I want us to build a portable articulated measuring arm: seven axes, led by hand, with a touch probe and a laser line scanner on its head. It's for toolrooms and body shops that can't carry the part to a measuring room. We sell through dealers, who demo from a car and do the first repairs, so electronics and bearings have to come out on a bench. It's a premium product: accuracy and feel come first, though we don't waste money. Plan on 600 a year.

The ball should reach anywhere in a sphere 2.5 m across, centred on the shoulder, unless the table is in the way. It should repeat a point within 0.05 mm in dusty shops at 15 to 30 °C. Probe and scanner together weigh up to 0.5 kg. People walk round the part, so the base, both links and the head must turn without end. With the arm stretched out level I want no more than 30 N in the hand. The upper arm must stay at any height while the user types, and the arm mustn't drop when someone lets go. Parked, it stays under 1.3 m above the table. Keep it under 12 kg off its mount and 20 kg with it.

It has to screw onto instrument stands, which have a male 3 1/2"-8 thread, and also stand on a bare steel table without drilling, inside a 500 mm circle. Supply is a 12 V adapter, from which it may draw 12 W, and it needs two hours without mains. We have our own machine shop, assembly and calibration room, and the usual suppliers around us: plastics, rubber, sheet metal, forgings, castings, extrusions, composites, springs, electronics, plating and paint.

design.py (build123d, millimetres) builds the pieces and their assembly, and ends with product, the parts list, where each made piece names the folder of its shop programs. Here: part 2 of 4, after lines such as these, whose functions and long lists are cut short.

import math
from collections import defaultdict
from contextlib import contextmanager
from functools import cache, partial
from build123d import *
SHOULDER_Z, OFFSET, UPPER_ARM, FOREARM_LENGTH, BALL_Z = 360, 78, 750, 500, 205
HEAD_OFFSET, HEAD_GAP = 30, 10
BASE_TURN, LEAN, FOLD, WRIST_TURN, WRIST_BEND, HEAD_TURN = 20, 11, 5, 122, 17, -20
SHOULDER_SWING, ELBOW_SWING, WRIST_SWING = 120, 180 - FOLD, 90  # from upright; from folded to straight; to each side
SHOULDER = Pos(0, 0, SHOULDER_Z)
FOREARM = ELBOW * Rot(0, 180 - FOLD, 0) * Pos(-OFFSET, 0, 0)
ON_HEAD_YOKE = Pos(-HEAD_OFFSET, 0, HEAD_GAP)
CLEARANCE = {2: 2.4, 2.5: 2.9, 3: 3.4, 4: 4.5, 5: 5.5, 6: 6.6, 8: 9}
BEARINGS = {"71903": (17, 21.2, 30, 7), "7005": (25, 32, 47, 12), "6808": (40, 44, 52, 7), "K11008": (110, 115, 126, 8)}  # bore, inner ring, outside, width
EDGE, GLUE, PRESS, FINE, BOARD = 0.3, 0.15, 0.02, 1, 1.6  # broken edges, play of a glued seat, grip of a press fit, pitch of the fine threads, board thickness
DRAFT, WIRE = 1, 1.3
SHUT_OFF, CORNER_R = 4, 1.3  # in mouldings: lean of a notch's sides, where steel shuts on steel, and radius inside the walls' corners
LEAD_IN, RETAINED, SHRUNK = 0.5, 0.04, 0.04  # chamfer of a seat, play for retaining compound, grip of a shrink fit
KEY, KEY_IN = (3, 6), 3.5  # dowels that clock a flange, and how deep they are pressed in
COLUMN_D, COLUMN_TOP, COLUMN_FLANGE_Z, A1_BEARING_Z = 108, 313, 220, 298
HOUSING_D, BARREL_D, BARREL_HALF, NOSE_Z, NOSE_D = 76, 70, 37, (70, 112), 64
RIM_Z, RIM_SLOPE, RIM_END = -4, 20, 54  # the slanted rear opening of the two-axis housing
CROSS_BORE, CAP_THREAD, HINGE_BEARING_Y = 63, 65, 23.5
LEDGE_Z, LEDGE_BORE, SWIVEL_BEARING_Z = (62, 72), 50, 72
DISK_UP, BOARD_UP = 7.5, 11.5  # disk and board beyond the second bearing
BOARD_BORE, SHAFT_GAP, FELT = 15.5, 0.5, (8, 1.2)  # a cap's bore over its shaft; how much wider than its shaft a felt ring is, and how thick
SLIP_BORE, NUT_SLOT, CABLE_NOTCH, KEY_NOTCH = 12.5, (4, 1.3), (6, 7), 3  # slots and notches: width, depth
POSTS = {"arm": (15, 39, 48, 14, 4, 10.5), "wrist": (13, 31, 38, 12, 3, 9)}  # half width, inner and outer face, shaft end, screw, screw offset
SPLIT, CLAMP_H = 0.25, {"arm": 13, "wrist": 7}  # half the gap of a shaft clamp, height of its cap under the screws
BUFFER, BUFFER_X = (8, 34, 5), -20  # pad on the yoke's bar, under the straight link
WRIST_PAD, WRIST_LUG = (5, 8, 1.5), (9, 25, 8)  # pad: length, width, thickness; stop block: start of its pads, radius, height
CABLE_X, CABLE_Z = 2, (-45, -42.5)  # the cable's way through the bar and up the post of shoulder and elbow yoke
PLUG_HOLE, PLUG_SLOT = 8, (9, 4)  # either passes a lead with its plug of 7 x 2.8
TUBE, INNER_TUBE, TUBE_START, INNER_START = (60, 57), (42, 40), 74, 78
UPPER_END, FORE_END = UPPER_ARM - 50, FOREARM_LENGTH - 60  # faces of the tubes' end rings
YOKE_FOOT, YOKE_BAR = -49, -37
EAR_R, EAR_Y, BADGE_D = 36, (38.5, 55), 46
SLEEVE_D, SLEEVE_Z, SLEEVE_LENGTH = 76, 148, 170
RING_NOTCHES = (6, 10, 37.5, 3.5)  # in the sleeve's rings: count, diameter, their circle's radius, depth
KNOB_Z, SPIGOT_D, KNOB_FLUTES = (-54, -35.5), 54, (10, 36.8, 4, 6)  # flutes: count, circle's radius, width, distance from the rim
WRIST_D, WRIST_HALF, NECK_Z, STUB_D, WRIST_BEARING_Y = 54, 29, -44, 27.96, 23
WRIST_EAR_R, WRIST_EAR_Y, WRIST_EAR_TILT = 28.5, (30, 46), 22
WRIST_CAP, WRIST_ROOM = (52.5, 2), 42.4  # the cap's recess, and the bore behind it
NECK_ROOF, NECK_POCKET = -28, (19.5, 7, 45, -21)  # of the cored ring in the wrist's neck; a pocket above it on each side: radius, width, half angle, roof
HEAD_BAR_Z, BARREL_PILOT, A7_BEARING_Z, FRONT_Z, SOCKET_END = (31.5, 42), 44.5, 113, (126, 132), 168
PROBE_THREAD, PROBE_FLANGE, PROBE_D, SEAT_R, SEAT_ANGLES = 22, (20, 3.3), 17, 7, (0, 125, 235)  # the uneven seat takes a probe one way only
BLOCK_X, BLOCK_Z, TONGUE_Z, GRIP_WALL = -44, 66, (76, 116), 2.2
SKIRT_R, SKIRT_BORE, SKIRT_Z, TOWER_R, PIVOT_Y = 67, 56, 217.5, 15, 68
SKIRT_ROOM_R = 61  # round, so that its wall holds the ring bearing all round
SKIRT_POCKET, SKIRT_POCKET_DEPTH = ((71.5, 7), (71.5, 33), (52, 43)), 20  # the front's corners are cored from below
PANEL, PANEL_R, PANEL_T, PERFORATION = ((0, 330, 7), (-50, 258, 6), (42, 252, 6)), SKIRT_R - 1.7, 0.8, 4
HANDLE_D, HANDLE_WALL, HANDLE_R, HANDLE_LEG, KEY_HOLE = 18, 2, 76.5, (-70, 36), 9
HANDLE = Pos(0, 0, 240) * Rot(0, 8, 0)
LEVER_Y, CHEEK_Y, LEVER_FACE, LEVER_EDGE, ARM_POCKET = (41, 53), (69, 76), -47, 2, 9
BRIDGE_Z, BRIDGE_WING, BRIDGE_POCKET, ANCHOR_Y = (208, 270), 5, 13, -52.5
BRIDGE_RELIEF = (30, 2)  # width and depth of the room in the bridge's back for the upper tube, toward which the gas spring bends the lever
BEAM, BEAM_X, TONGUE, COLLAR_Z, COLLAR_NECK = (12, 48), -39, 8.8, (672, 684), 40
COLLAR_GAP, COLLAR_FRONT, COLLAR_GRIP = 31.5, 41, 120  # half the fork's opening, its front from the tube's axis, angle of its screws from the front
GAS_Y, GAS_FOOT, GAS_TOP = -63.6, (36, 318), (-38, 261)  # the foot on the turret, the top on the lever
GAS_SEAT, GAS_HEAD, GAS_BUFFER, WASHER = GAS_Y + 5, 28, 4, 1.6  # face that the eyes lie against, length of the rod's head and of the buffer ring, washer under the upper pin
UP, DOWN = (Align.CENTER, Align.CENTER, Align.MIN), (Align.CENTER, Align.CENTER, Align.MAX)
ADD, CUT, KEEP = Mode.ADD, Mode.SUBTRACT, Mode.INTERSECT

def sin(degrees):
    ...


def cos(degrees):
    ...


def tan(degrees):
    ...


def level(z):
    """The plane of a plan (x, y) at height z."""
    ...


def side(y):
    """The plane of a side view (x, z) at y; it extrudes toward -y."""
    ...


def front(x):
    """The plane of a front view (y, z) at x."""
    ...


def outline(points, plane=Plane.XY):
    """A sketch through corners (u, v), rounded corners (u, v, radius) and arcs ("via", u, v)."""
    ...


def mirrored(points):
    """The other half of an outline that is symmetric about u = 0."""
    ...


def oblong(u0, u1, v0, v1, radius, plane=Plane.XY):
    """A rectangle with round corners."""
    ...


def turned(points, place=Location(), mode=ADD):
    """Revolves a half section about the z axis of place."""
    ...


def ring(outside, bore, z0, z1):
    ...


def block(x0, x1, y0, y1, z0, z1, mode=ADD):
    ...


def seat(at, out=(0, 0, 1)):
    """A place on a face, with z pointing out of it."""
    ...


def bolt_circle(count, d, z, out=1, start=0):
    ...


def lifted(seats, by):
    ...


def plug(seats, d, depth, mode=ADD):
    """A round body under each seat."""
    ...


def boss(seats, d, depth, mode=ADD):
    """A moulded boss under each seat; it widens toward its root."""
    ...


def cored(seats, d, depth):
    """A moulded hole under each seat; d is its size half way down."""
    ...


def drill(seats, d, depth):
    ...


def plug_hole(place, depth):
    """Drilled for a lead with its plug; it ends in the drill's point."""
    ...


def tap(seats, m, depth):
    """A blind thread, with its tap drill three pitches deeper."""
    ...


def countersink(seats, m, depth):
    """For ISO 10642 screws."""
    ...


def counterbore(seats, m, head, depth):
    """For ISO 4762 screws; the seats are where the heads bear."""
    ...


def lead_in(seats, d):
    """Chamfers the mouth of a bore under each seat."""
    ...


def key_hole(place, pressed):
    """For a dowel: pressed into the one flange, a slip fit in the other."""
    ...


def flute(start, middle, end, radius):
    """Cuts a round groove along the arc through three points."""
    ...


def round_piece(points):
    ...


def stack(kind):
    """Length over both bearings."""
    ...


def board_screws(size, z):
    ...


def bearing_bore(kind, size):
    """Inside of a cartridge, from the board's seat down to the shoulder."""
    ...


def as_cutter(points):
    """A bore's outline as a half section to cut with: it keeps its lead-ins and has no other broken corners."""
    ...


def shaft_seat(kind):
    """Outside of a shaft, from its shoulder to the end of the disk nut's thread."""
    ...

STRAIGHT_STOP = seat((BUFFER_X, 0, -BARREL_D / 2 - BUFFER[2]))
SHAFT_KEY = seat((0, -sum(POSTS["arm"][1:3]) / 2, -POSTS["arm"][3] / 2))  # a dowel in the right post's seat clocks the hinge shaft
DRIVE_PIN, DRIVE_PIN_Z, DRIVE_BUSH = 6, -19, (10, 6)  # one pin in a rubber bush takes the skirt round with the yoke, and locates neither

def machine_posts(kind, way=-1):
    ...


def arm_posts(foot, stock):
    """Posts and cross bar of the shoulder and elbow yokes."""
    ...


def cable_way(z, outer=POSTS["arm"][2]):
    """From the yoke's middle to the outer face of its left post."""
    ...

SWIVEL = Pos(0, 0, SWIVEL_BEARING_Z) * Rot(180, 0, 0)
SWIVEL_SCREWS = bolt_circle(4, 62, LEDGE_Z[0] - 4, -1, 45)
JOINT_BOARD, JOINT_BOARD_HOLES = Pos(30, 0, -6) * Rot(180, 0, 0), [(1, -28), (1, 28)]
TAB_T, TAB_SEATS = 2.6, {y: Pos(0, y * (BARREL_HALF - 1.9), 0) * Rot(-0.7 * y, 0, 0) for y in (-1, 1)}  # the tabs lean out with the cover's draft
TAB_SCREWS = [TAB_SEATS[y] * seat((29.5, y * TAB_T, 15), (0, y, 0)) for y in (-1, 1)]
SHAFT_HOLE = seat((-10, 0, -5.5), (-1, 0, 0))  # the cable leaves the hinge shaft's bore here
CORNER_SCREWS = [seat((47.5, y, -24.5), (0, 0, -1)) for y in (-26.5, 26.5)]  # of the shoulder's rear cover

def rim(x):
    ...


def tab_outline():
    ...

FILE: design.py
def make_hinge_sleeve():
    """Shrunk into the cross bore, with the housing warmed to 80 C, and drawn out the same way; the cap keeps it against the far wall."""
    end, back, d = stack("arm"), HINGE_BEARING_Y - BARREL_HALF + 4, CROSS_BORE + SHRUNK
    with BuildPart() as sleeve:
        turned([(59, back), (d, back, 0.6), (d, 1.5), (35, 1.5), (35, end - 5), (37, end - 5), (37, end + 1), (46, end + 1), (46, end + 3), (d, end + 3, 0.6), (d, end + 7), (54, end + 7), (54, end + BOARD_UP),
                *bearing_bore("arm", "arm"), (26, -2), (54, -2), (54, back + 4), (59, back + 4)])
        tap(board_screws("arm", end + BOARD_UP), 2, 5)
        r, (wide, deep) = CROSS_BORE / 2, CABLE_NOTCH
        block(-r - 1, deep - r, -wide / 2, wide / 2, back, end + BOARD_UP, CUT)
        block(r - 6, r + 1, -KEY_NOTCH / 2, KEY_NOTCH / 2, back, back + 3, CUT)  # takes the key pin
    return sleeve.part


def make_edge_grommet():
    """Lines a cable notch of the hinge sleeve."""
    r, (wide, deep), wall = CROSS_BORE / 2, CABLE_NOTCH, 0.6
    with BuildPart() as grommet:
        block(0.5 - r, deep - r, -wide / 2, wide / 2, 0, 4)
        block(-r, deep - r - wall, wall - wide / 2, wide / 2 - wall, 0, 4, CUT)
    return grommet.part


def make_hinge_shaft():
    half, inner, outer, d, *_ = POSTS["arm"]
    near, far = HINGE_BEARING_Y - outer + 0.5, HINGE_BEARING_Y + outer - 0.5
    with BuildPart() as shaft:
        turned([(10, near), (d, near), (d, HINGE_BEARING_Y - inner), (20, HINGE_BEARING_Y - inner), (20, 0), *shaft_seat("arm"), (d, stack("arm") + 10), (d, far), (10, far)])
        drill([SHAFT_HOLE], PLUG_HOLE, 9)
        drill([seat((0, d / 2, HINGE_BEARING_Y - SHAFT_KEY.position.Y), (0, 1, 0))], KEY[0] + 0.1, d)  # for the yoke's dowel, and for a pin spanner while the disk nut is tightened
    return shaft.part


def make_hinge_cap():
    """Screws into the barrel and presses the cartridge against the far wall."""
    top, bore = HINGE_BEARING_Y + BARREL_HALF, POSTS["arm"][3] + SHAFT_GAP
    with BuildPart() as cap:
        turned([(bore, top), (CAP_THREAD, top, 0.3), (CAP_THREAD, top - 5.5, 0.6), (62.5, top - 5.5), (62.5, stack("arm") + 7), (59.5, stack("arm") + 7), (59.5, top - 2), (bore, top - 2)])
        drill(bolt_circle(2, 44, top), 3, 1.4)  # blind, for a pin spanner
    return cap.part


def make_swivel_sleeve():
    end, ledge = stack("arm"), SWIVEL_BEARING_Z - LEDGE_Z[0]
    with BuildPart() as sleeve:
        turned([(26, -2), (35, -2), (35, ledge - 4), (LEDGE_BORE - 0.04, ledge - 4, 0.6), (LEDGE_BORE - 0.04, ledge), (69, ledge), (69, ledge + 4), (37, ledge + 4), (37, end + 3), (54, end + 3), (54, end + BOARD_UP),
                *bearing_bore("arm", "arm")])
        tap(board_screws("arm", end + BOARD_UP), 2, 5)
        drill([SWIVEL.inverse() * s for s in SWIVEL_SCREWS], CLEARANCE[3], 4)
    return sleeve.part


def make_swivel_stub():
    """Glued into the inner tube, it is the swivel's encoder shaft."""
    start, plug_d = SWIVEL_BEARING_Z - INNER_START, INNER_TUBE[1] - GLUE
    return round_piece([(37, start - 22), (plug_d, start - 22, 0.6), (plug_d, start), (INNER_TUBE[0], start), (INNER_TUBE[0], start + 2), (20, start + 2), (20, 0), *shaft_seat("arm"),
                        (SLIP_BORE, stack("arm") + 10), (SLIP_BORE, start - 2, 0), (37, start - 2)])


def make_joint_board():
    with BuildPart() as board:
        extrude(oblong(-12, 11, -32.5, 32.5, 3), BOARD)
        drill([seat((x, y, BOARD)) for x, y in JOINT_BOARD_HOLES], 2.7, BOARD)
    return board.part


def cover_crown(elbow, wall):
    """Side view of a rear cover's top, a wall below its outside."""
    r, z = HOUSING_D / 2, -BARREL_D / 2 + wall
    return [(-r - 5, z), (RIM_END + 5, z)] if elbow else [(-r - 5, 1 + 1.2 * wall), ("via", 5, -25 + wall), (RIM_END + 5, z - 0.5)]


@cache
def cover_body(elbow, wall):
    """Skin of a rear cover, or the room a wall inside it; both run on past the rim."""
    def plan(z):
        r, x = HOUSING_D / 2 - wall - (12 - z) * tan(0.7), RIM_END - 0.2 - wall - (12 - z) * tan(0.7)
        y = (r - x * sin(0.8)) / cos(0.8)
        return outline([(x, -y), (x, y), (r * sin(0.8), r * cos(0.8)), ("via", -r, 0), (r * sin(0.8), -r * cos(0.8))], level(z))
    with BuildPart() as body:
        loft([plan(25), plan(-40)], ruled=True)
        extrude(outline([*cover_crown(elbow, wall), (RIM_END + 5, 24), (-HOUSING_D / 2 - 5, 24)], side(45)), 90, mode=KEEP)
        crown = body.faces().sort_by(lambda f: f.center().Z - 0.001 * f.area)[0]
        if elbow and wall:  # the corners inside
            fillet([e for e in body.edges() if e in crown.edges() or e in body.faces().sort_by(Axis.X)[-1].edges() and e.center().Z < 20], max(3 - wall, CORNER_R))
        else:
            fillet([e for e in crown.edges() if e.center().X < RIM_END - 6], (3 if elbow else 6) - 0.9 * wall)
        if elbow:
            boss([seat((0, 0, KNOB_Z[0] - 0.5 + wall), (0, 0, -1))], SPIGOT_D - 0.5 - 2 * wall, 20.5)
            end, root = body.edges().filter_by(lambda e: e.is_closed).sort_by(Axis.Z)
            fillet(root, CORNER_R + wall)  # under the knob
            if wall:
                fillet(end, CORNER_R)
    return body.part


KNOB_CAP_SCREWS = [seat((0, y, KNOB_Z[0] - 3), (0, 0, -1)) for y in (-12, 12)]


def make_rear_cover(elbow, drilled=True):
    """Closes the two-axis housing; at the elbow it carries the spinning knob."""
    r = HOUSING_D / 2
    with BuildPart() as cover:
        add(cover_body(elbow, 0))
        add(cover_body(elbow, 2.5), mode=CUT)
        if not elbow:
            with BuildPart():
                boss([s * Pos(0, 0, -6) * Rot(180, 0, 0) for s in CORNER_SCREWS], 8.6, 18)
                add(cover_body(elbow, 1), mode=KEEP)
            boss([s * Rot(180, 0, 0) for s in CORNER_SCREWS], 5, 12, CUT)
            drill(CORNER_SCREWS, CLEARANCE[2.5], 6)
        extrude(outline([(-r - 2, rim(-r - 2)), (RIM_END + 2, rim(RIM_END + 2)), (RIM_END + 2, 30), (-r - 2, 30)], side(45)), 90, mode=CUT)
        for y, place in TAB_SEATS.items():
            extrude(place * tab_outline(), -TAB_T * y)
        if elbow:
            boss([seat((0, s.position.Y, KNOB_Z[0] + 8)) for s in KNOB_CAP_SCREWS], 6, 6.5)
            drill(lifted(KNOB_CAP_SCREWS, -2.5), 2.3, 9)
        else:
            with BuildPart(mode=CUT):
                extrude(outline([(-22, 0, 1.5), (40, -15, 1.5), (40, 15, 1.5)], level(-40)), 40)
                extrude(outline([*cover_crown(elbow, 0.7), (RIM_END + 5, 24), (-r - 5, 24)], side(45)), 90, mode=CUT)
        if drilled:
            countersink(TAB_SCREWS, 3, TAB_T)
    return cover.part


def make_knob():
    low, high = KNOB_Z
    with BuildPart() as knob:
        turned([(SPIGOT_D + 0.4, low), (67, low), (70, low + 3), (73, high - 1.5), (70, high), (SPIGOT_D + 0.4, high, 1)])
        count, radius, ball, short = KNOB_FLUTES
        r = ball / 2
        for place in bolt_circle(count, 2 * radius, high - short):
            revolve(place * outline([(0, -20), (r, -20), (r, 0), ("via", r * cos(45), r * sin(45)), (0, r)], Plane.XZ), Axis.Z.located(place), mode=CUT)
    return knob.part


def make_knob_cap():
    z = KNOB_Z[0] - 0.5
    with BuildPart() as cap:
        turned([(0, z), (65, z), (65, z - 2), (62, z - 2), (62, z - 5, 1.5), (0, z - 5)])
        counterbore(KNOB_CAP_SCREWS, 3, 2.5, 2.5)
    return cap.part


# ================================================================ long links, elbow yoke, spinning sleeve
ELBOW_YOKE_SCREWS = bolt_circle(3, 30, YOKE_BAR - 4.5)
ELBOW_YOKE_KEY, WRIST_KEY = Rot(0, 0, -60) * seat((16, 0, YOKE_FOOT)), seat((-20, 0, NECK_Z))
WRIST_FITTING = FOREARM * Pos(0, 0, FORE_END) * Rot(0, 0, WRIST_TURN)
WAVE_SPRING = (4, 8)  # fitted and free height: it takes up the scatter of the tubes' lengths
BADGE_SCREW = seat((0, EAR_Y[1], -15), (0, 1, 0))
WRIST_SET_SCREWS = [Rot(0, 0, a) * seat((24.9, 0, 9.5), (1, 0, 0)) for a in (0, 120, 240)]


def make_end_ring():
    """Glued into the outer tube's end (z = 0 is its face); the far bearing is bonded in it."""
    bore, floor = BEARINGS["6808"][2] + RETAINED, -8 - WAVE_SPRING[0]
    return round_piece([(bore, 0, LEAD_IN), (TUBE[0], 0), (TUBE[0], -10), (TUBE[1] - GLUE, -10), (TUBE[1] - GLUE, -24, 0.6), (54, -24), (54, floor - 3), (46, floor - 3), (46, floor), (bore, floor)])


def fitting_spigot():
    """Bearing seat and glued spigot of an inner tube's far fitting."""
    return [(37, -30), (INNER_TUBE[1] - GLUE, -30, 0.6), (INNER_TUBE[1] - GLUE, -8), (40, -8, 0), (40, -1), (43.5, -1)]


def make_elbow_fitting():
    with BuildPart() as fitting:
        turned([*fitting_spigot(), (43.5, 1), (21.95, 1), (21.95, 3.5), (14, 3.5), (14, -8), (37, -8)])
        drill(lifted(ELBOW_YOKE_SCREWS, 1 - ELBOW_YOKE_SCREWS[0].position.Z), 4, 9)
        key_hole(ELBOW_YOKE_KEY * Pos(0, 0, 1 - YOKE_FOOT), True)
    return fitting.part


def make_wrist_fitting():
    """Takes the wrist body's stub."""
    with BuildPart() as fitting:
        turned([*fitting_spigot(), (43.5, 1), (TUBE[0], 1), (TUBE[0], 16), (28, 16, 0.5), (28, 2), (37, 2)])
        drill(lifted(WRIST_SET_SCREWS, 5.1), 5, 17)
        key_hole(WRIST_KEY * Pos(0, 0, 16 - NECK_Z), True)
        drill([s for a in (30, 60, 90, 150, 210, 270, 300, 330) for s in bolt_circle(1, 42, 16, start=a)], 9, 12)  # lightening holes
    return fitting.part


def plug_well(high=6):
    """The lead comes up here, between the elbow yoke's left post and its ear."""
    (wide, deep), y = PLUG_SLOT, POSTS["arm"][2]
    return extrude(oblong(CABLE_X - wide / 2, CABLE_X + wide / 2, y + 0.1, y + 0.1 + deep, 1, level(CABLE_Z[1])), high, mode=Mode.PRIVATE)


def elbow_yoke_casting(stock=0):
    half, inner, outer, *_ = POSTS["arm"]
    with BuildPart() as yoke:
        arm_posts((YOKE_FOOT + 1, YOKE_BAR), stock)
        extrude(outline([(half, -inner + 1), (30 * cos(35), -30 * sin(35)), ("via", 30, 0), (30 * cos(35), 30 * sin(35)), (half, inner - 1),
                         (-half, inner - 1), (-30 * cos(35), 30 * sin(35)), ("via", -30, 0), (-30 * cos(35), -30 * sin(35)), (-half, -inner + 1)], level(YOKE_FOOT + 1)), YOKE_BAR - YOKE_FOOT - 1)
        extrude(oblong(-19, 19, 1 - EAR_Y[1], EAR_Y[1] - 1, 7, level(YOKE_FOOT + 1)), YOKE_BAR - YOKE_FOOT - 1)
        plug([seat((0, 0, YOKE_FOOT + 2))], 58, 2 + stock)
        block(-31, BUFFER_X + BUFFER[0] / 2 + 0.3, -BUFFER[1] / 2 - 0.4, BUFFER[1] / 2 + 0.4, STRAIGHT_STOP.position.Z, YOKE_BAR, CUT)
        add(plug_well(), mode=CUT)
    return yoke.part


def make_elbow_yoke():
    with BuildPart() as yoke:
        add(elbow_yoke_casting())
        machine_posts("arm")
        drill([seat((0, 0, YOKE_FOOT), (0, 0, -1))], 22, 3)
        lead_in([seat((0, 0, YOKE_FOOT), (0, 0, -1))], 22)
        key_hole(ELBOW_YOKE_KEY * Rot(180, 0, 0), False)
        drill([seat((0, 0, YOKE_FOOT), (0, 0, -1))], 16, 9.5)
        counterbore(ELBOW_YOKE_SCREWS, 4, 4.5, 8)
        cable_way(CABLE_Z[1], EAR_Y[1] - 1)
        drill([Rot(0, 0, a) * BADGE_SCREW * Pos(0, 0, -7) for a in (0, 180)], 3, 9)
    return yoke.part


@cache
def ear_body(wrist, wall):
    """Skin of a hinge's round cover with its tail, or the room a wall inside it."""
    radius, (inner, outer), half, tail = (WRIST_EAR_R, WRIST_EAR_Y, 17, 37) if wrist else (EAR_R, EAR_Y, 20, 46)

    def view(y):
        less = wall + (y - inner) * tan(1)
        r, t, a = radius - less, tail - less, 25 if wrist else 32
        right = [(half - less, -t, 5 - wall), (r * cos(a), -r * sin(a))]
        return outline([*right, ("via", 0, r), *mirrored(right)], side(y))
    with BuildPart() as body:
        loft([view(inner - wall), view(outer - wall)], ruled=True)
        fillet(body.faces().sort_by(Axis.Y)[-1].edges(), 4.5 - wall)
    return body.part


def make_elbow_ear():
    with BuildPart() as ear:
        add(ear_body(False, 0))
        add(ear_body(False, 2.2), mode=CUT)
        block(-30, 30, 30, 60, -60, YOKE_BAR + 0.3, CUT)  # it stands on the yoke's foot
        face = Pos(0, EAR_Y[1], 0) * Rot(-90, 0, 0)
        drill([face], BADGE_D + 0.6, 0.8)
        turned([(55, 0.1), (57, 0.1), (56, -0.6)], face, CUT)
        boss([seat((0, POSTS["arm"][2], BADGE_SCREW.position.Z), (0, -1, 0))], 7, 5)
        boss([BADGE_SCREW], CLEARANCE[3], 8, CUT)
    return ear.part


def make_badge():
    with BuildPart() as badge:
        Cylinder(BADGE_D / 2, 0.8, align=UP)
        drill([seat((0, -BADGE_SCREW.position.Z, 0.8))], CLEARANCE[3], 1)
    return badge.part


def make_spin_sleeve():
    r, length = SLEEVE_D / 2, SLEEVE_LENGTH
    with BuildPart() as sleeve:
        turned([(71.6, 0), (SLEEVE_D, 0, 1), (SLEEVE_D, length, 1), (71.6, length), (70, length / 2)])
        for k in range(-7, 8):
            spread, z = 16 + 0.75 * k * k, length / 2 + 10 * k
            for hand in (1, -1):
                flute(*[(hand * (r + up) * cos(a), (r + up) * sin(a), z) for a, up in ((-spread, 1.7), (0, 0.5), (spread, 1.7))], 1.6)
    return sleeve.part


def make_sleeve_ring():
    """The sleeve turns on two of these."""
    count, wide, radius, deep = RING_NOTCHES
    with BuildPart() as piece:
        turned([(TUBE[0] + GLUE, -5.3), (68, -5.3), (73, -2.8), (73, -0.3), (71.1, -0.3), (71.1, 5), (67, 5), (67, 0), (TUBE[0] + GLUE, 0)])
        drill(bolt_circle(count, 2 * radius, -5.3, -1), wide, deep)
    return piece.part


# ================================================================ wrist (A6) and head (A7)
A6 = Pos(0, WRIST_BEARING_Y, 0) * Rot(90, 0, 0)
A7 = Pos(0, 0, A7_BEARING_Z) * Rot(180, 0, 0)
LUG_FACE = -POSTS["wrist"][0] - WRIST_PAD[2]  # the head yoke's leg lands on its pads at a right angle to each side
WRIST_STOPS = [Pos(x * (WRIST_LUG[0] + WRIST_PAD[0] / 2), WRIST_HALF + WRIST_LUG[2] - WRIST_PAD[1] / 2, LUG_FACE) for x in (1, -1)]
LUG_SCREWS = [seat((x, WRIST_HALF + WRIST_LUG[2], -20), (0, 1, 0)) for x in (-7, 7)]
WRIST_CABLE, WRIST_SLOT = ((0, 4.8, NECK_Z - 12), (0, -22.5, -20)), (-4.5, -18.5, 4.5, -13.5)  # the cable's ways through body and cap
WRIST_CAP_SCREWS = [s for a in (90, 200, 340) for s in bolt_circle(1, 47, WRIST_BEARING_Y + WRIST_HALF, start=a)]  # uneven, so that the cap goes on one way only
WRIST_BUMPERS = [seat((x * 26.5, 0, -35), (-x, 0, 0)) for x in (-1, 1)]
WRIST_SHAFT = [WRIST_BEARING_Y + y * (POSTS["wrist"][2] - 0.5) for y in (-1, 1)]
BARREL_SCREWS = bolt_circle(4, 48.5, HEAD_BAR_Z[0] + 3.5, -1, 45)
HEAD_CABLE = seat((8 - HEAD_OFFSET, -POSTS["wrist"][2], 36 + HEAD_GAP), (0, -1, 0))
SCANNER_SCREWS = [seat((x, y * hand, FRONT_Z[1])) for x, y in ((19, 29), (58, 28)) for hand in (-1, 1)]
SCANNER_SEAM_Z, GRIP_LATCH = 66, (-66, -58, 103, 115)  # the raised pad on each side of the grip's head
BLOCK_SCREWS = [seat((-35, y, FRONT_Z[1])) for y in (-14, 14)]
PLATE_PIN, HEAD_SLOT_Z = seat((0, 15, FRONT_Z[1])), 121
PIN_SLOT = (4, KEY[0] + PRESS)  # radial, so that the shaft centres the front plate and the dowel only clocks it
GRIP_SCREWS, GRIP_FEET = [(-52, 84), (-52, 100), (-146, 95)], (5, 5, 0)
GRIP_NOTCHES = (((BLOCK_X - 4, BLOCK_X + 1), 5.2, (TONGUE_Z[0] - 0.2, TONGUE_Z[1] + 0.2)), ((-89, -73), 4.1, (108, 125)))  # for tongue and trigger: x, depth, z
GRIP_BUTTONS = [seat((-59, y, 123.8)) for y in (-12, 12)]
HEAD_BOARD, HEAD_BOARD_HOLES = Pos(-112, 4, 94) * Rot(90, 0, 0), [(-23, 0), (23, 0)]
HEAD_PLUGS = {"bus": (14, -6.3), "scanner": (4.2, -6.3), "probe": (-3.6, -6.3), **{title: (16 - 6.2 * k, 6.3) for k, title in enumerate(("trigger", "left button", "right button"))}, "vibrator": (-2.9, 6.3)}
GRIP_ROWS = ((-66, 96, 25, 20), (-76, 96, 20, 16.5), (-92, 96, 18, 15.5), (-115, 95, 19.5, 16.5), (-138, 95, 22, 18), (-149, 95, 25, 20), (-155, 95, 27, 21), (-160, 95, 25, 19))  # x, middle, half depth, half width
SEAT_BALLS = [s for a in SEAT_ANGLES for s in bolt_circle(1, 2 * SEAT_R, SOCKET_END - 0.4, start=a)]
PROBE_THREAD_Z, CONTACT = (SOCKET_END - 10, SOCKET_END - 1), (5, 10)  # the sprung contact reads the probe's chip


def wrist_pocket():
    """Cored round the bearings, under the left ear."""
    r, way = 21.3, [(sin(a), -cos(a)) for a in (55, 108, 161)]
    with BuildPart(mode=Mode.PRIVATE) as room:
        with BuildSketch(side(WRIST_HALF + 1)):
            for hand in (-1, 1):
                SlotArc(Edge.make_three_point_arc(*[(hand * r * x, r * z) for x, z in way]), 5.4)
        extrude(amount=28)
    return room.part


def neck_pockets():
    """They thin the metal between the neck and the bearings' bore."""
    r, wide, half, roof = NECK_POCKET
    with BuildPart(mode=Mode.PRIVATE) as room:
        with BuildSketch(level(roof)):
            for hand in (-1, 1):
                SlotArc(Edge.make_three_point_arc(*[(hand * r * cos(a), r * sin(a)) for a in (-half, 0, half)]), wide)
        extrude(amount=NECK_ROOF - roof - 2)
        fillet(room.edges().group_by(Axis.Z)[-1], 2)
    return room.part


def wrist_casting(stock=0):
    with BuildPart() as body:
        plug([seat((0, WRIST_HALF, 0), (0, 1, 0))], WRIST_D, 2 * WRIST_HALF)
        turned([(0, -6), (49, -6), (58, NECK_Z), *[(58, NECK_Z - stock, 0)] * bool(stock), (STUB_D + 2 * stock, NECK_Z - stock), (STUB_D + 2 * stock, NECK_Z - 12), (0, NECK_Z - 12)])
        drill([seat((0, WRIST_HALF, 0), (0, 1, 0))], 24, 2 * WRIST_HALF)
        drill([seat((0, -WRIST_HALF, 0), (0, -1, 0))], 40, 9)
        drill([seat((0, 0, NECK_Z - 12), (0, 0, -1))], 15, 35)
        turned([(31, NECK_Z - 2, 0), (48, NECK_Z - 2, 0), (48, NECK_ROOF, 0.5), (31, NECK_ROOF, 0.5)], mode=CUT)  # cored
        add(neck_pockets(), mode=CUT)
        block(-25, -14, -3.5, 3.5, NECK_Z - stock, NECK_POCKET[3] + 1)  # a rib across it takes the dowel
        add(wrist_pocket(), mode=CUT)
        drill(WRIST_BUMPERS, 11, 4)
    return body.part


def make_wrist_body():
    mouth, (recess, deep) = WRIST_BEARING_Y + WRIST_HALF, WRIST_CAP
    start, end = map(Vector, WRIST_CABLE)
    with BuildPart() as body:
        add(wrist_casting())
        turned([(0, mouth), (recess, mouth, 0), (recess, mouth - deep, 0), (WRIST_ROOM, mouth - deep, EDGE), (WRIST_ROOM, stack("wrist") + BOARD_UP, 0),
                *as_cutter(bearing_bore("wrist", "wrist")), (26, -7, 0), (0, -7)], A6, CUT)
        turned([(29, NECK_Z - 2.5), (23, NECK_Z - 5.5), (23, NECK_Z - 7), (29, NECK_Z - 10)], mode=CUT)  # the set screws bear on the far flank, and so draw the stub in
        tap([A6 * s for s in board_screws("wrist", stack("wrist") + BOARD_UP)], 2, 5)
        tap(lifted(LUG_SCREWS, -WRIST_LUG[2]), 3, 6)
        tap([A6 * s for s in lifted(WRIST_CAP_SCREWS, -deep)], 2, 5)
        key_hole(WRIST_KEY * Rot(180, 0, 0), False)
        plug_hole(seat(start + (start - end).normalized() * 4, start - end), (end - start).length + 4)
    return body.part


def make_wrist_stop():
    """Screwed to the wrist body once the shaft is clamped."""
    (start, r, height), end = WRIST_LUG, WRIST_LUG[0] + WRIST_PAD[0]
    right = [(start, LUG_FACE), (end, LUG_FACE), (end, -math.sqrt(r * r - end * end))]
    with BuildPart() as stop:
        extrude(outline([*right, ("via", 0, -r), *mirrored(right), ("via", 0, -math.hypot(start, LUG_FACE))], side(WRIST_HALF)), -height)
        drill(LUG_SCREWS, 3.2, height)
    return stop.part


def make_wrist_shaft():
    half, inner, outer, d, *_ = POSTS["wrist"]
    near, far = WRIST_SHAFT
    return round_piece([(6, near, 0), (d, near), (d, WRIST_BEARING_Y - inner), (20, WRIST_BEARING_Y - inner), (20, 0), *shaft_seat("wrist"), (d, stack("wrist") + 10), (d, far), (6, far, 0),
                        (6, far - 10), (5, far - 10, 0), (5, near + 10, 0), (6, near + 10)])


def make_wrist_cap():
    """It lies in the body's recess, and the lead to the head leaves through its slot."""
    top, (recess, thick) = WRIST_BEARING_Y + WRIST_HALF, WRIST_CAP
    with BuildPart() as cap:
        plug([seat((0, 0, top))], recess - 0.2, thick)
        drill([seat((0, 0, top))], POSTS["wrist"][3] + SHAFT_GAP, thick)
        extrude(wrist_slot(0, top), -thick, mode=CUT)
        countersink(WRIST_CAP_SCREWS, 2, thick)
    return cap.part


def wrist_slot(more, z):
    x0, y0, x1, y1 = WRIST_SLOT
    return oblong(x0 - more, x1 + more, y0 - more, y1 + more, 2.4 + more, level(z))


def make_slot_grommet():
    top, thick = WRIST_BEARING_Y + WRIST_HALF, WRIST_CAP[1]
    with BuildPart() as grommet:
        for more, z, deep in ((1, top + 0.6, 0.6), (0, top, thick), (0.4, top - thick, 0.6)):
            extrude(wrist_slot(more, z), -deep)
        extrude(wrist_slot(-1.1, top + 1), -thick - 2, mode=CUT)
    return grommet.part


def head_cable_way(length=24):
    with BuildPart(mode=Mode.PRIVATE) as room:
        with BuildSketch(side(HEAD_CABLE.position.Y + 24)), Locations((HEAD_CABLE.position.X, HEAD_CABLE.position.Z)):
            SlotOverall(*PLUG_SLOT)
        extrude(amount=length)
    return room.part


def head_yoke_casting(stock=0):
    (half, inner, outer, *_), (near, far), x = POSTS["wrist"], (z + HEAD_GAP for z in HEAD_BAR_Z), -HEAD_OFFSET
    bar = [(x + 22, near), (x + 18, far - 1), (x - 4, far - 1), (x - 4, near)]
    with BuildPart() as yoke:
        for y in (outer, -inner):
            extrude(outline([(-half, SPLIT - stock), (half, SPLIT - stock), (half, 14), *bar, (-half, 15)], side(y)), outer - inner)
        extrude(outline(bar, side(inner)), 2 * inner)
        plug([seat((x, 0, far + stock))], WRIST_D + 3, far - near + stock)
        drill([seat((x, 0, far + stock))], 40, far - near - 2 + stock)
        add(head_cable_way(), mode=CUT)
    return yoke.part


def make_head_yoke():
    with BuildPart() as yoke:
        add(head_yoke_casting())
        machine_posts("wrist", 1)
        drill([ON_HEAD_YOKE * seat((0, 0, HEAD_BAR_Z[1]))], BARREL_PILOT, 2)
        counterbore([ON_HEAD_YOKE * s for s in BARREL_SCREWS], 3, 3.5, 7)
        lead_in([ON_HEAD_YOKE * seat((0, 0, HEAD_BAR_Z[1]))], BARREL_PILOT)
    return yoke.part


def wrist_ear_notch():
    (inner, outer), half = WRIST_EAR_Y, 15.1
    mouth, roof = inner - 1, outer - 3.5
    wide = half + (roof - mouth) * tan(SHUT_OFF)
    return extrude(outline([(-wide, mouth), (wide, mouth), (half, roof), (-half, roof)], level(-40)), 10, mode=Mode.PRIVATE)


def make_wrist_ear():
    """Its tail is open, and the yoke's leg passes out through it."""
    with BuildPart() as ear:
        add(ear_body(True, 0))
        add(ear_body(True, 2), mode=CUT)
        add(wrist_ear_notch(), mode=CUT)
        boss([seat((0, POSTS["wrist"][2] + 0.2, 0), (0, -1, 0))], 12, 4)
        boss([seat((0, WRIST_EAR_Y[1] - 5, 0), (0, -1, 0))], 15, 3.5)
        cored([seat((0, WRIST_EAR_Y[1], 0), (0, 1, 0))], 11, 3.2)
        boss([seat((0, WRIST_EAR_Y[1], 0), (0, 1, 0))], 8, 10, CUT)
    return ear.part


def make_head_barrel():
    back = A7_BEARING_Z - HEAD_BAR_Z[1]
    with BuildPart() as barrel:
        turned([(26, -3), (36, -3), (40, back - 44), (WRIST_D, back - 24), (WRIST_D, back), (BARREL_PILOT - 0.05, back), (BARREL_PILOT - 0.05, back + 1.8), (42.6, back + 1.8), (42.6, stack("arm") + BOARD_UP), *bearing_bore("arm", "wrist")])
        tap(board_screws("wrist", stack("arm") + BOARD_UP), 2, 5)
        tap([A7.inverse() * s for s in lifted(BARREL_SCREWS, -7)], 3, 7)
    return barrel.part


def make_head_shaft():
    plate, face = (A7_BEARING_Z - z for z in FRONT_Z)
    with BuildPart() as shaft:
        turned([(SLIP_BORE, face - 10), (20, face - 10, 0.6), (20, face - 1, 0), (18.5, face - 1), (18.5, face + 1), (19.97, face + 1), (19.97, plate), (38, plate), (38, -4), (20, -4), (20, 0), *shaft_seat("arm"),
                (SLIP_BORE, stack("arm") + 10)])
        with BuildSketch(front(0)), Locations((0, A7_BEARING_Z - HEAD_SLOT_Z)):  # the leads' way from scanner, probe and slip ring to the grip
            SlotOverall(*PLUG_SLOT)
        extrude(amount=20, both=True, mode=CUT)
        drill([A7.inverse() * PLATE_PIN * Pos(0, 0, -6)], 3 - PRESS, 9)
    return shaft.part


def scanner_plan(z, less):
    return outline([(6, -36 + less, 3), (62 - 1.3 * less, -36 + less, 22 - less), (82 - 2 * less, 0, 24 - less), (62 - 1.3 * less, 36 - less, 22 - less), (6, 36 - less, 3)], level(z))


def make_scanner():
    """Laser line scanner, a bought module; its nose passes through the front plate."""
    z = FRONT_Z[0]
    with BuildPart() as scanner:
        loft([scanner_plan(54, 9), scanner_plan(90, 3), scanner_plan(z, 0)])
        fillet(scanner.faces().sort_by(Axis.Z)[0].edges(), 2.5)
        turned([(0, 50), (57, 50), (57, 68), (48, 90), (46, z + 1), (0, z + 1)], mode=CUT)
        with BuildPart(mode=CUT):  # the rear cap's seam and its cooling slots
            extrude(scanner_plan(SCANNER_SEAM_Z, 0), 0.8)
            with Locations((40, 0, 50)), PolarLocations(30, 13, -72, 144, endpoint=True):
                Box(40, 1.6, SCANNER_SEAM_Z - 52, align=UP)
            extrude(scanner_plan(SCANNER_SEAM_Z, 7.3), 0.8, mode=CUT)
            extrude(scanner_plan(50, 11), SCANNER_SEAM_Z - 51, mode=CUT)
        for hand in (-1, 1):
            flute((19, hand * 37.4, z + 1), (19, hand * 37.2, z - 18), (19, hand * 36.4, z - 38), 3)
        loft([oblong(24, 70, -21, 21, 9, level(z)), oblong(24, 70, -21, 21, 9, level(z + 8)), oblong(36, 68, -15, 15, 8, level(z + 34))], ruled=True)
        for x, hand in ((x, hand) for x in (42, 53) for hand in (-1, 1)):
            flute((x, hand * 22, z + 9), (x + 1, hand * 19.4, z + 20), (x + 2, hand * 18.2, z + 32), 2.4)
        drill([seat((x, 0, z + 34)) for x in (45, 60)], 11, 1.5)  # windows of laser and camera
        drill(lifted(SCANNER_SCREWS, -6), 3, 7)
    return scanner.part


def make_front_plate():
    low, high = FRONT_Z
    with BuildPart() as plate:
        extrude(outline([(BLOCK_X - 2, -22, 5), (6, -36, 20), (62, -36, 22), (82, 0, 24), (62, 36, 22), (6, 36, 20), (BLOCK_X - 2, 22, 5)], level(low)), high - low)
        extrude(oblong(23.7, 70.3, -21.3, 21.3, 9.3, level(low)), high - low, mode=CUT)
        drill([seat((0, 0, high))], 20, high - low)
        with BuildSketch(level(low)), Locations((0, PLATE_PIN.position.Y)):
            SlotOverall(*PIN_SLOT, rotation=90)
        extrude(amount=high - low, mode=CUT)
        countersink(SCANNER_SCREWS + BLOCK_SCREWS, 3, high - low)
    return plate.part


def block_section():
    """The finned profile of the grip block, with the tongue that the grip sits on."""
    fins = [p for x in range(-40, -22, 4) for p in ((x, 22), (x, 20), (x + 2, 20), (x + 2, 22))]
    half = [(BLOCK_X - 13, 5), (BLOCK_X, 5), (BLOCK_X, 22), *fins, (-19, 22), (-25, 15), (-28.5, 6)]
    return half + [(x, -y) for x, y in half[::-1]]


BLOCK_HOLLOW = [(-41, -9), (-31.5, -9), (-31.5, 9), (-41, 9)]
BLOCK_CABLE = (6, 109)  # width and floor of the open slot that the leads are laid in


def make_grip_block():
    with BuildPart() as piece:
        extrude(outline(block_section(), level(BLOCK_Z)), FRONT_Z[0] - BLOCK_Z)
        extrude(outline(BLOCK_HOLLOW, level(BLOCK_Z)), FRONT_Z[0] - BLOCK_Z, mode=CUT)
        for z0, z1 in ((BLOCK_Z, TONGUE_Z[0]), (TONGUE_Z[1], FRONT_Z[0])):
            block(BLOCK_X - 14, BLOCK_X, -6, 6, z0, z1, CUT)
        tap(lifted(BLOCK_SCREWS, -6), 3, 7)
        drill([seat((x, 5, z), (0, 1, 0)) for x, z in GRIP_SCREWS[:2]], 3.2, 10)
        block(BLOCK_X - 14, -24, -BLOCK_CABLE[0] / 2, BLOCK_CABLE[0] / 2, BLOCK_CABLE[1], FRONT_Z[0], CUT)
    return piece.part

@cache
def grip_body(wall):
    """The left half of the pistol grip's skin, or the room a wall inside it."""
    rows = [(x + wall * (x == GRIP_ROWS[-1][0]), z, deep - wall, wide - wall) for x, z, deep, wide in GRIP_ROWS]

    def half_oval(x, z, deep, wide):
        turns = [math.pi * k / 10 for k in range(11)]
        lean, spots = tan(DRAFT), [(wide * math.sin(t) - 0.5 * bool(wall), z + deep * math.cos(t)) for t in turns]
        curve = Edge.make_spline([(x + y * lean, y, z) for y, z in spots], [(lean, 1, -0.04), (-lean, -1, -0.04)])
        return Face(Wire([curve, Edge.make_line(curve @ 1, curve @ 0)]))

    def head(y):
        less = wall + y * tan(1)
        return oblong(-70 + less, BLOCK_X - 0.1 - less, 68 + less, 124 - less, 4 - wall, side(y))
    with BuildPart() as body:
        loft([head(-0.5 * bool(wall)), head(22 - wall)], ruled=True)
        fillet(body.faces().sort_by(Axis.Y)[-1].edges(), 3.5 - wall)
        loft([half_oval(*row) for row in rows])
    return body.part


def grip_notches():
    """They widen toward the seam."""
    with BuildPart(mode=Mode.PRIVATE) as notches:
        for (x0, x1), deep, (z0, z1) in GRIP_NOTCHES:
            ends = [(y, (deep - y) * tan(SHUT_OFF)) for y in (deep, -1)]
            loft([outline([(x0 - more, z0 - more), (x1 + more, z0 - more), (x1 + more, z1 + more), (x0 - more, z1 + more)], side(y)) for y, more in ends], ruled=True)
    return notches.part


def make_grip_half(left, drilled=True):
    """Screws pass through the right half and the block's tongue into the left one."""
    with BuildPart() as grip:
        add(grip_body(0))
        add(grip_body(GRIP_WALL), mode=CUT)
        extrude(oblong(*GRIP_LATCH, 1.5, side(22.7)), 1)
        add(grip_notches(), mode=CUT)
        for (x, z), foot in zip(GRIP_SCREWS, GRIP_FEET):
            top = 20.5 if foot else 18
            boss([seat((x, foot, z), (0, -1, 0))], 6.5 if left else 8.5, top - foot)
            if left:
                cored([seat((x, foot, z), (0, -1, 0))], 2.3, 14.5)
            else:
                drill([seat((x, foot, z), (0, -1, 0))], 3.2, 3)
                boss([seat((x, foot + 2.5, z), (0, -1, 0))], 5.8, 22, CUT)
        if left:
            posts = [HEAD_BOARD * Pos(x, y) for x, y in HEAD_BOARD_HOLES]
            boss(posts[:1], 5, 12.5)
            boss(posts[1:], 5, 10.3)
            cored(posts, 1.8, 7)
        if drilled:
            drill(lifted(GRIP_BUTTONS[1:], 1), 7.1, 4.5)
        if not left:
            mirror(about=Plane.XZ, mode=Mode.REPLACE)
    return grip.part


def make_head_board():
    with BuildPart() as board:
        extrude(oblong(-27, 27, -10, 10, 3), BOARD)
        drill([seat((x, y, BOARD)) for x, y in HEAD_BOARD_HOLES], 2.4, BOARD)
    return board.part


def make_grip_button():
    return round_piece([(0, -9), (7, -9), (7, 0.1), (9, 0.1), (9, 1.5), (6, 1.5), (6, 3.5, 0.8), (0, 3.5)])


def make_trigger():
    with BuildPart() as trigger:
        extrude(outline([(-88.9, 109), (-73.1, 109), (-73.1, 120), (-88.9, 127, 2)], side(4)), 8)
    return trigger.part


def make_probe_socket():
    """It is also the nut that clamps the front plate; three balls seat the probe."""
    z, (start, end), m = FRONT_Z[1], PROBE_THREAD_Z, PROBE_THREAD
    with BuildPart() as socket:
        turned([(20, z, 0), (25, z), (25, start - 2), (m - 1.6, start - 2), (m - 1.6, start), (m, start, 0), (m, end, 0.6), (PROBE_FLANGE[0], end), (PROBE_FLANGE[0], SOCKET_END),
                (CONTACT[0], SOCKET_END), (CONTACT[0], SOCKET_END - 8, 0), (16, SOCKET_END - 8), (16, z + 12), (20.4, z + 12), (20.4, z + 10), (20, z + 10, 0)])
        drill(lifted(SEAT_BALLS, 0.4), 2.9, 1.9)
        drill([seat((0, y * 12.5, z + 17), (0, y, 0)) for y in (-1, 1)], 3, 2.5)  # for a pin spanner
    return socket.part


def make_probe_nut():
    """Turned by hand, it draws the probe along its axis onto the balls"""
    (start, end), m, lip = PROBE_THREAD_Z, PROBE_THREAD, SOCKET_END + PROBE_FLANGE[1]
    return round_piece([(m, start - 1, 0), (25, start - 1), (25, lip + 2, 1), (PROBE_D + 0.6, lip + 2), (PROBE_D + 0.6, lip), (PROBE_FLANGE[0] + 0.6, lip), (PROBE_FLANGE[0] + 0.6, lip - 1.5),
                        (m + 0.4, lip - 1.5), (m + 0.4, end), (m, end, 0)])


def make_probe_contact():
    d, length = CONTACT
    return round_piece([(0, -length), (d + PRESS, -length), (d + PRESS, -1), (2, -1), (2, 0.3), (0, 0.3)])


def make_probe():
    z, (flange, lip) = SOCKET_END, PROBE_FLANGE
    with BuildPart() as probe:
        turned([(0, z + 0.3), (flange, z + 0.3), (flange, z + lip), (PROBE_D, z + lip), (PROBE_D, z + 8), (8, z + 25), (3, z + 25, 0), (3, z + 18), (0, z + 18)])
        with Locations(*[Rot(0, 0, a) * Pos(SEAT_R + 1, 0, z - 0.4) * Rot(45, 0, 0) for a in SEAT_ANGLES]):
            Box(7, 3, 3, mode=CUT)  # vee grooves on the socket's balls
        with PolarLocations(7.8, 6, 30), Locations((0, 0, z + 9)):
            Cylinder(2, 20, align=UP, mode=CUT)
    return probe.part


def make_stylus():
    with BuildPart() as stylus:
        turned([(0, -4), (3, -4), (3, 0), (5, 0), (5, 3), (2.5, 5), (2.5, 11), (0, 11)])
        with Locations((0, 0, BALL_Z - SOCKET_END - 25)):
            Sphere(3)
    return stylus.part


# ================================================================ counterbalance
HANDLE_SCREW_X = 12
HANDLE_SCREWS = [HANDLE * seat((x, y * (HANDLE_R + HANDLE_D / 2 - 1), 0), (0, y, 0)) for y in (-1, 1) for x in (-HANDLE_SCREW_X, HANDLE_SCREW_X)]
HANDLE_SEAT = 3 - HANDLE_D  # the screws bear inside the tube
ANCHOR_SCREWS = [seat((TOWER_R + 4.5, -60.5, z), (1, 0, 0)) for z in (336, 346)]
CHEEK_SCREWS = ((-55, 74), (-55, 38), (-50, 2))
BRIDGE_SCREWS = {y: [seat((LEVER_FACE + BRIDGE_WING, y * (LEVER_Y[0] + 5), z), (1, 0, 0)) for z in (215, 229, 243)] for y in (-1, 1)}
COLLAR_PAD = seat((-OFFSET + 33, 0, sum(COLLAR_Z) / 2), (1, 0, 0))
COLLAR_SCREWS = [Pos(-OFFSET, 0, sum(COLLAR_Z) / 2) * Rot(0, 0, a) * seat((TUBE[0] / 2 + 14, 0, 0), (1, 0, 0)) for a in (COLLAR_GRIP, -COLLAR_GRIP)]
GAS_OPEN, GAS_LINE, GAS_SHUT = ((SHOULDER * Rot(0, a, 0) * Pos(GAS_TOP[0], GAS_Y, GAS_TOP[1])).position - Vector(GAS_FOOT[0], GAS_Y, GAS_FOOT[1]) for a in (0, LEAN, SHOULDER_SWING))
GAS = Pos(GAS_FOOT[0], GAS_Y, GAS_FOOT[1]) * Rot(0, math.degrees(math.atan2(GAS_LINE.X, GAS_LINE.Z)), 0)


def skirt_plan():
    r, a = SKIRT_R, 63
    return outline([(80, -34), (80, 34), (r * cos(a), r * sin(a)), ("via", -r, 0), (r * cos(a), -r * sin(a))], level(SKIRT_Z - 5))


def panel_outline(less):
    """The triangle of a perforated panel, drawn in by less."""
    middle = Vector(sum(p[0] for p in PANEL) / 3, sum(p[1] for p in PANEL) / 3)
    return [(*tuple(middle + (Vector(x, z) - middle) * (1 - less / 24))[:2], r - less / 2) for x, z, r in PANEL]


def skirt_room():
    with BuildPart() as room:
        plug([seat((0, 0, SKIRT_Z + 95))], 2 * SKIRT_ROOM_R, 100)
        for hand in (-1, 1):
            extrude(outline([(x, hand * y, 2.5) for x, y in SKIRT_POCKET], level(SKIRT_Z - 5)), SKIRT_POCKET_DEPTH + 5)
        extrude(outline([(-70, SKIRT_Z - 5), (72, SKIRT_Z - 5), (72, SKIRT_Z), (66, 229), ("via", 32, 273), (14, 300), (-28, 300), ("via", -40, 283), (-70, 255)], side(70)), 140, mode=KEEP)
        plug([seat((0, 0, SHOULDER_Z + 30))], 2 * SKIRT_BORE, SHOULDER_Z + 35 - SKIRT_Z)
    return room.part


def skirt_casting():
    t = TOWER_R
    with BuildPart() as skirt:
        extrude(skirt_plan(), 180)
        extrude(outline([(-70, SKIRT_Z), (77, SKIRT_Z), (71, 231), ("via", 37, 275), (t, 322), (t, SHOULDER_Z), ("via", 0, SHOULDER_Z + t), (-t, SHOULDER_Z), (-27, 313), ("via", -43, 287), (-70, 261)], side(70)), 140, mode=KEEP)
        for y in (-1, 1):
            plug([seat((0, y * PIVOT_Y, SHOULDER_Z), (0, y, 0))], 20, 6)
            extrude(oblong(-22, 22, -6.5, 6.5, 6, Plane(HANDLE * side(y * (HANDLE_R - HANDLE_D / 2)).location)), y * 8)
        add(skirt_room(), mode=CUT)
        block(-50, 50, -55.5, 55.5, COLUMN_TOP, SHOULDER_Z + 30, CUT)  # the yoke's covers slide in here
        extrude(outline(panel_outline(4), side(70)), 140, mode=CUT)
        with BuildPart(mode=CUT):
            extrude(outline(panel_outline(-0.5), side(70)), 140)
            plug([seat((0, 0, SHOULDER_Z))], 2 * PANEL_R, 130, CUT)
    return skirt.part


def make_skirt():
    with BuildPart() as skirt:
        add(skirt_casting())
        drill([seat((0, 0, SKIRT_Z), (0, 0, -1))], 126 + RETAINED, COLUMN_FLANGE_Z + 8 - SKIRT_Z)
        lead_in([seat((0, 0, SKIRT_Z), (0, 0, -1))], 126 + RETAINED)
        drill([seat((0, y * PIVOT_Y, SHOULDER_Z), (0, y, 0)) for y in (-1, 1)], 8, 13)
        drill([seat((0, -PIVOT_Y, SHOULDER_Z + DRIVE_PIN_Z), (0, -1, 0))], DRIVE_PIN - PRESS, 13)
        drill(lifted(HANDLE_SCREWS, 1 - HANDLE_D), 5, 9)
        tap(lifted(ANCHOR_SCREWS, -4.5), 4, 9)
    return skirt.part


def panel_holes():
    """Middles of the perforations: (length along the panel's curve, z)."""
    field = outline(panel_outline(6.5))
    spots = [(6 * k + 3 * (row % 2), 259 + 5.2 * row) for row in range(12) for k in range(-8, 9)]
    return [(u, z) for u, z in spots if field.is_inside((SKIRT_R * math.sin(u / SKIRT_R), z, 0))]


def make_panel(left):
    with BuildPart() as panel:
        extrude(outline(panel_outline(0), side(0)), 70)
        turned(ring(2 * (PANEL_R + PANEL_T), 2 * PANEL_R, 230, 340), mode=KEEP)
        drill([Rot(0, 0, math.degrees(u / SKIRT_R)) * seat((0, -SKIRT_R, z), (0, -1, 0)) for u, z in panel_holes()], PERFORATION, 3)
        if left:
            mirror(about=Plane.XZ, mode=Mode.REPLACE)
    return panel.part


def make_handle():
    back, end = HANDLE_LEG
    with BuildPart() as handle:
        with BuildLine() as path:
            Line((end, -HANDLE_R), (back, -HANDLE_R))
            ThreePointArc((back, -HANDLE_R), (back - HANDLE_R, 0), (back, HANDLE_R))
            Line((back, HANDLE_R), (end, HANDLE_R))
        with BuildSketch(Plane((end, -HANDLE_R, 0), z_dir=(-1, 0, 0))):
            Circle(HANDLE_D / 2)
            Circle(HANDLE_D / 2 - HANDLE_WALL, mode=CUT)
        sweep(path=path.line)
        screws = [HANDLE.inverse() * s for s in HANDLE_SCREWS]
        drill(lifted(screws, 1), KEY_HOLE, 1 - HANDLE_SEAT)
        drill(screws, CLEARANCE[5], HANDLE_D)
    return handle.part


def make_handle_plug():
    return round_piece([(0, -10), (HANDLE_D - 3.9, -10, 1), (HANDLE_D - 3.9, 0), (HANDLE_D, 0), (HANDLE_D, 2), (14, 5), (7, 6.5), (0, 6.5)])


def make_handle_hole_cap():
    """Flush with the tube, about whose axis it is drawn."""
    with BuildPart() as cap:
        plug([seat((0, HANDLE_D / 2, 0), (0, 1, 0))], KEY_HOLE + 0.08, 4)
        Cylinder(HANDLE_D / 2, 2 * KEY_HOLE, rotation=(0, 90, 0), mode=KEEP)
    return cap.part


def make_lever_arm(left):
    """Curved to pass behind the gas spring and the shoulder."""
    inner, outer = LEVER_Y
    with BuildPart() as arm:
        extrude(outline([(LEVER_FACE, BRIDGE_Z[1]), (LEVER_FACE - 9, BRIDGE_Z[1], 5), ("via", -83, 125), (-58, -9, 5), (-40, -9, 5), (-40, 24), ("via", -50, 115), (LEVER_FACE, BRIDGE_Z[0] - 4)], side(outer)), outer - inner)
        fillet(arm.faces().sort_by(Axis.Y)[-1].edges(), LEVER_EDGE)
        extrude(outline([(-52, 198, 3.5), (-71.5, 198, 3.5), ("via", -78.5, 140), (-77.5, 86, 3.5), (-53, 86, 3.5), ("via", -54, 140)], side(inner)), -ARM_POCKET, mode=CUT)
        countersink([seat((x, inner, z), (0, -1, 0)) for x, z in CHEEK_SCREWS], 5, outer - inner)
        tap(lifted(BRIDGE_SCREWS[1], -5), 4, 8)
        if not left:
            mirror(about=Plane.XZ, mode=Mode.REPLACE)
    return arm.part


def make_lever_cheek(left):
    inner, outer = CHEEK_Y
    with BuildPart() as cheek:
        view = [(-46, 88, 6), (-63, 85, 6), (-67, 14, 12), (-54, -13, 8), (40, -22, 19)]
        extrude(outline(view, side(outer)), outer - LEVER_Y[1])
        fillet(cheek.faces().sort_by(Axis.Y)[-1].edges(), LEVER_EDGE)
        block(-43, 40, LEVER_Y[1], inner, -30, 100, CUT)  # the rest is a pad that reaches in to the arm
        for z0, z1 in ((10, 31), (45, 67)):
            extrude(oblong(-61, -30, z0, z1, 5.5, side(inner)), inner - LEVER_Y[1], mode=CUT)
        drill([seat((0, outer, 0), (0, 1, 0))], 14, outer - inner)
        tap([seat((x, LEVER_Y[1], z), (0, -1, 0)) for x, z in CHEEK_SCREWS], 5, 9.5)
        if not left:
            mirror(about=Plane.XZ, mode=Mode.REPLACE)
    return cheek.part


def make_pivot_bush():
    """Pressed in, its bore closes to 12.06."""
    return round_piece([(12.1, 0), (20, 0), (20, 1), (14.04, 1), (14.04, 8), (12.1, 8)])


def make_pivot_bolt():
    with BuildPart() as bolt:
        turned([(0, -11), (8, -11, 0.8), (8, -2, 0), (6.2, -2), (6.2, 0), (11.98, 0), (11.98, 8.3), (32, 8.3), (32, 13.5, 1.5), (0, 13.5)])
        drill(bolt_circle(2, 20, 13.5), 3, 3)
    return bolt.part


def make_bridge():
    """Joins the two lever arms, and carries the beam and the gas spring's upper pin."""
    (low, top), x, end = BRIDGE_Z, LEVER_FACE, GAS_SEAT + WASHER
    with BuildPart() as bridge:
        extrude(outline([(-LEVER_Y[1], low, 4), (LEVER_Y[1], low, 4), (LEVER_Y[1], top, 4), (end, top), (end, top - 18, 2), (-LEVER_Y[1], top - 22, 4)], front(x)), BRIDGE_WING)
        extrude(outline([(-26, low), (26, low), (26, top), (end, top), (end, top - 18, 2), (-26, top - 18, 6)], front(x + BRIDGE_WING)), 11)
        extrude(oblong(-21, 21, low + 5, top - 6, 6, front(x)), BRIDGE_POCKET, mode=CUT)  # pocket toward the tube
        block(x, x + BRIDGE_RELIEF[1], -BRIDGE_RELIEF[0] / 2, BRIDGE_RELIEF[0] / 2, low, top, CUT)
        tongue = [(22.4, top - 1), (22.4, top), ("via", 20, top + 1), (19, top + 3.4), (19, top + 50, 3)]  # glued into the beam
        extrude(outline(tongue + mirrored(tongue), front(BEAM_X - TONGUE / 2)), TONGUE)
        for y in (-1, 1):
            countersink(BRIDGE_SCREWS[y], 4, BRIDGE_WING)
        tap([seat((GAS_TOP[0], end, GAS_TOP[1]), (0, -1, 0))], 6, 11)
    return bridge.part


def make_beam():
    (thick, wide), length = BEAM, COLLAR_Z[0] - COLLAR_NECK - BRIDGE_Z[1]
    with BuildPart() as beam:
        extrude(oblong(-thick / 2, thick / 2, -wide / 2, wide / 2, 4), length)
        extrude(oblong(1.5 - thick / 2, thick / 2 - 1.5, 1.5 - wide / 2, wide / 2 - 1.5, 2.5), length, mode=CUT)
    return beam.part


def collar_pocket(deep=7):
    """Cored in the neck, toward the tube."""
    return extrude(oblong(-18, 18, COLLAR_Z[0] - COLLAR_NECK + 4, COLLAR_Z[0] - 12, 4, front(BEAM_X - BEAM[0] / 2 + 7)), -deep, mode=Mode.PRIVATE)


def collar_casting():
    """An open fork: a rubber pad carries the upper tube, and two nylon screws catch it behind its middle."""
    (low, top), (thick, wide), x = COLLAR_Z, BEAM, -OFFSET
    tip = [tuple((COLLAR_SCREWS[0] * Pos(0, 0, -1)).position + Vector(sin(COLLAR_GRIP), -cos(COLLAR_GRIP)) * along)[:2] for along in (6, -6)]
    half = [(x + 33, COLLAR_GAP, 26), (tip[1][0], COLLAR_GAP, 1), (*tip[1], 2), (*tip[0], 6), (x, 38.5, 30), (x + COLLAR_FRONT, 38.5, 14)]
    with BuildPart() as collar:
        extrude(outline(half + [(u, -v, r) for u, v, r in half[::-1]], level(low)), top - low)
        extrude(oblong(BEAM_X - thick / 2, BEAM_X + thick / 2, -wide / 2, wide / 2, 4, level(low)), -COLLAR_NECK)
        extrude(outline([(x + COLLAR_FRONT, low), (BEAM_X + thick / 2 + 1, low), (BEAM_X + thick / 2 + 1, low - 26)], side(wide)), 2 * wide, mode=CUT)  # room for the folded forearm
        extrude(oblong(BEAM_X - TONGUE / 2, BEAM_X + TONGUE / 2, -22.4, 22.4, 2.5, level(low - COLLAR_NECK)), -20)  # glued into the beam
        add(collar_pocket(), mode=CUT)
        for y in (-17, 17):
            extrude(oblong(y - 2, y + 2, low - 7, top - 2, 1.9, front(x + COLLAR_FRONT - 1.5)), 6, mode=CUT)
        drill([seat((BEAM_X + thick / 2, -14, low - 28), (1, 0, 0))], 3, 2)
    return collar.part


def make_collar():
    with BuildPart() as collar:
        add(collar_casting())
        drill(lifted(COLLAR_SCREWS, -1), 4, 9)
    return collar.part


def make_anchor():
    x, z = GAS_FOOT
    with BuildPart() as anchor:
        extrude(outline([(TOWER_R, 322), (TOWER_R + 4.5, 322), (TOWER_R + 4.5, 352), (TOWER_R, 352)], side(ANCHOR_Y)), 13.5)
        extrude(outline([(TOWER_R, 340), (TOWER_R, 322), (TOWER_R + 7, z - 10, 4), (x + 9, z - 10, 8), (x + 9, z + 11, 9), (TOWER_R + 4.5, z + 11, 3.2), (TOWER_R + 4.5, 340)], side(ANCHOR_Y)), ANCHOR_Y - GAS_SEAT)
        countersink(ANCHOR_SCREWS, 4, 4.5)
        drill([seat((x, GAS_SEAT, z), (0, -1, 0))], 6, 7)
    return anchor.part


def make_shoulder_screw():
    with BuildPart() as screw:
        turned([(0, -9.5), (6, -9.5, 0.6), (6, 0), (7.97, 0), (7.97, 10), (13, 10), (13, 15.5), (0, 15.5)])
        with BuildSketch(level(15.5)):
            RegularPolygon(2, 6, major_radius=False)
        extrude(amount=-3, mode=CUT)
    return screw.part


def gas_eye(z):
    plug([seat((0, 4.8, z), (0, 1, 0))], 15, 9.6)


def make_gas_rod():
    """Rod with its release head and the flat lever that frees the piston's lock."""
    with BuildPart() as rod:
        gas_eye(0)
        block(-6, 6, -4.8, 4.8, 0, 13)
        turned([(0, 12), (13, 12), (13, GAS_HEAD - 4), (16, GAS_HEAD - 2.5), (16, GAS_HEAD), (10, GAS_HEAD), (10, 150), (0, 150)])
        extrude(outline([(3, -4.5), (29, 2, 3), (27, 10, 3), (3, 4.5)], level(13)), 3)
        drill([seat((0, 5, 0), (0, 1, 0))], 8.05, 10)
    return rod.part


def make_buffer_ring():
    """Clipped over the rod at the cylinder's mouth, it meets the rod's head when the arm is fully lowered."""
    with BuildPart() as buffer:
        turned(ring(18, 10.4, 0, GAS_BUFFER))
        block(-10, 0, -4.2, 4.2, 0, GAS_BUFFER, CUT)
    return buffer.part


def make_gas_cylinder():
    mouth = GAS_HEAD + GAS_BUFFER - GAS_SHUT.length
    with BuildPart() as cylinder:
        gas_eye(0)
        block(-5, 5, -4.8, 4.8, -21, 0)
        turned([(0, -20), (20, -20, 1), (20, mouth, 1), (10.1, mouth), (10.1, -40), (0, -40)])
        drill([seat((0, 5, 0), (0, 1, 0))], 8.05, 10)
    return cylinder.part


# ================================================================ how it goes together
# Ring nuts, disk nuts, hinge caps, the foot, the probe socket, the wrist's set screws, the pivot bolts and the shoulder screws get thread locker, which is no join here
PLACES, BODIES, JOINS, ORDER = defaultdict(list), defaultdict(list, base=[]), [], []
BENCHES = [ORDER]
X, Y, Z = Vector(1, 0, 0), Vector(0, 1, 0), Vector(0, 0, 1)


def point(frame, x=0, y=0, z=0):
    return [round(v, 4) for v in (frame * Pos(x, y, z)).position]


def way_of(frame, way):
    return [round(v, 6) for v in (frame * Pos(way)).position - frame.position]


def place(name, body, where):
    PLACES[name].append(where)
    BODIES[body].append(f"{name}-{len(PLACES[name])}")
    return BODIES[body][-1]


def put(name, body, frame, seats=(Location(),), way=Z, travel=40, **joins):
    """Sets a copy on each seat, coming from way (in the copy's own axes); joins name the copy that it is glued to, pressed into and so on."""
    copies, last = [], None
    for where in (frame * s for s in seats):
        copies.append(place(name, body, where))
        if last and last["from"] == way_of(where, way):
            last["put"].append(copies[-1])
        else:
            BENCHES[-1].append(last := {"put": [copies[-1]], "from": way_of(where, way), "travel": travel})
        JOINS.extend([copies[-1], other, kind] for kind, other in joins.items())
    return copies[0] if len(copies) == 1 else copies


def put_unit(names, bodies, frame, way=Z, travel=40):
    """The fixed and the moving part of a bought unit go in together."""
    copies = [place(name, body, frame) for name, body in zip(names, bodies)]
    BENCHES[-1].append({"put": copies, "from": way_of(frame, way), "travel": travel})
    return copies
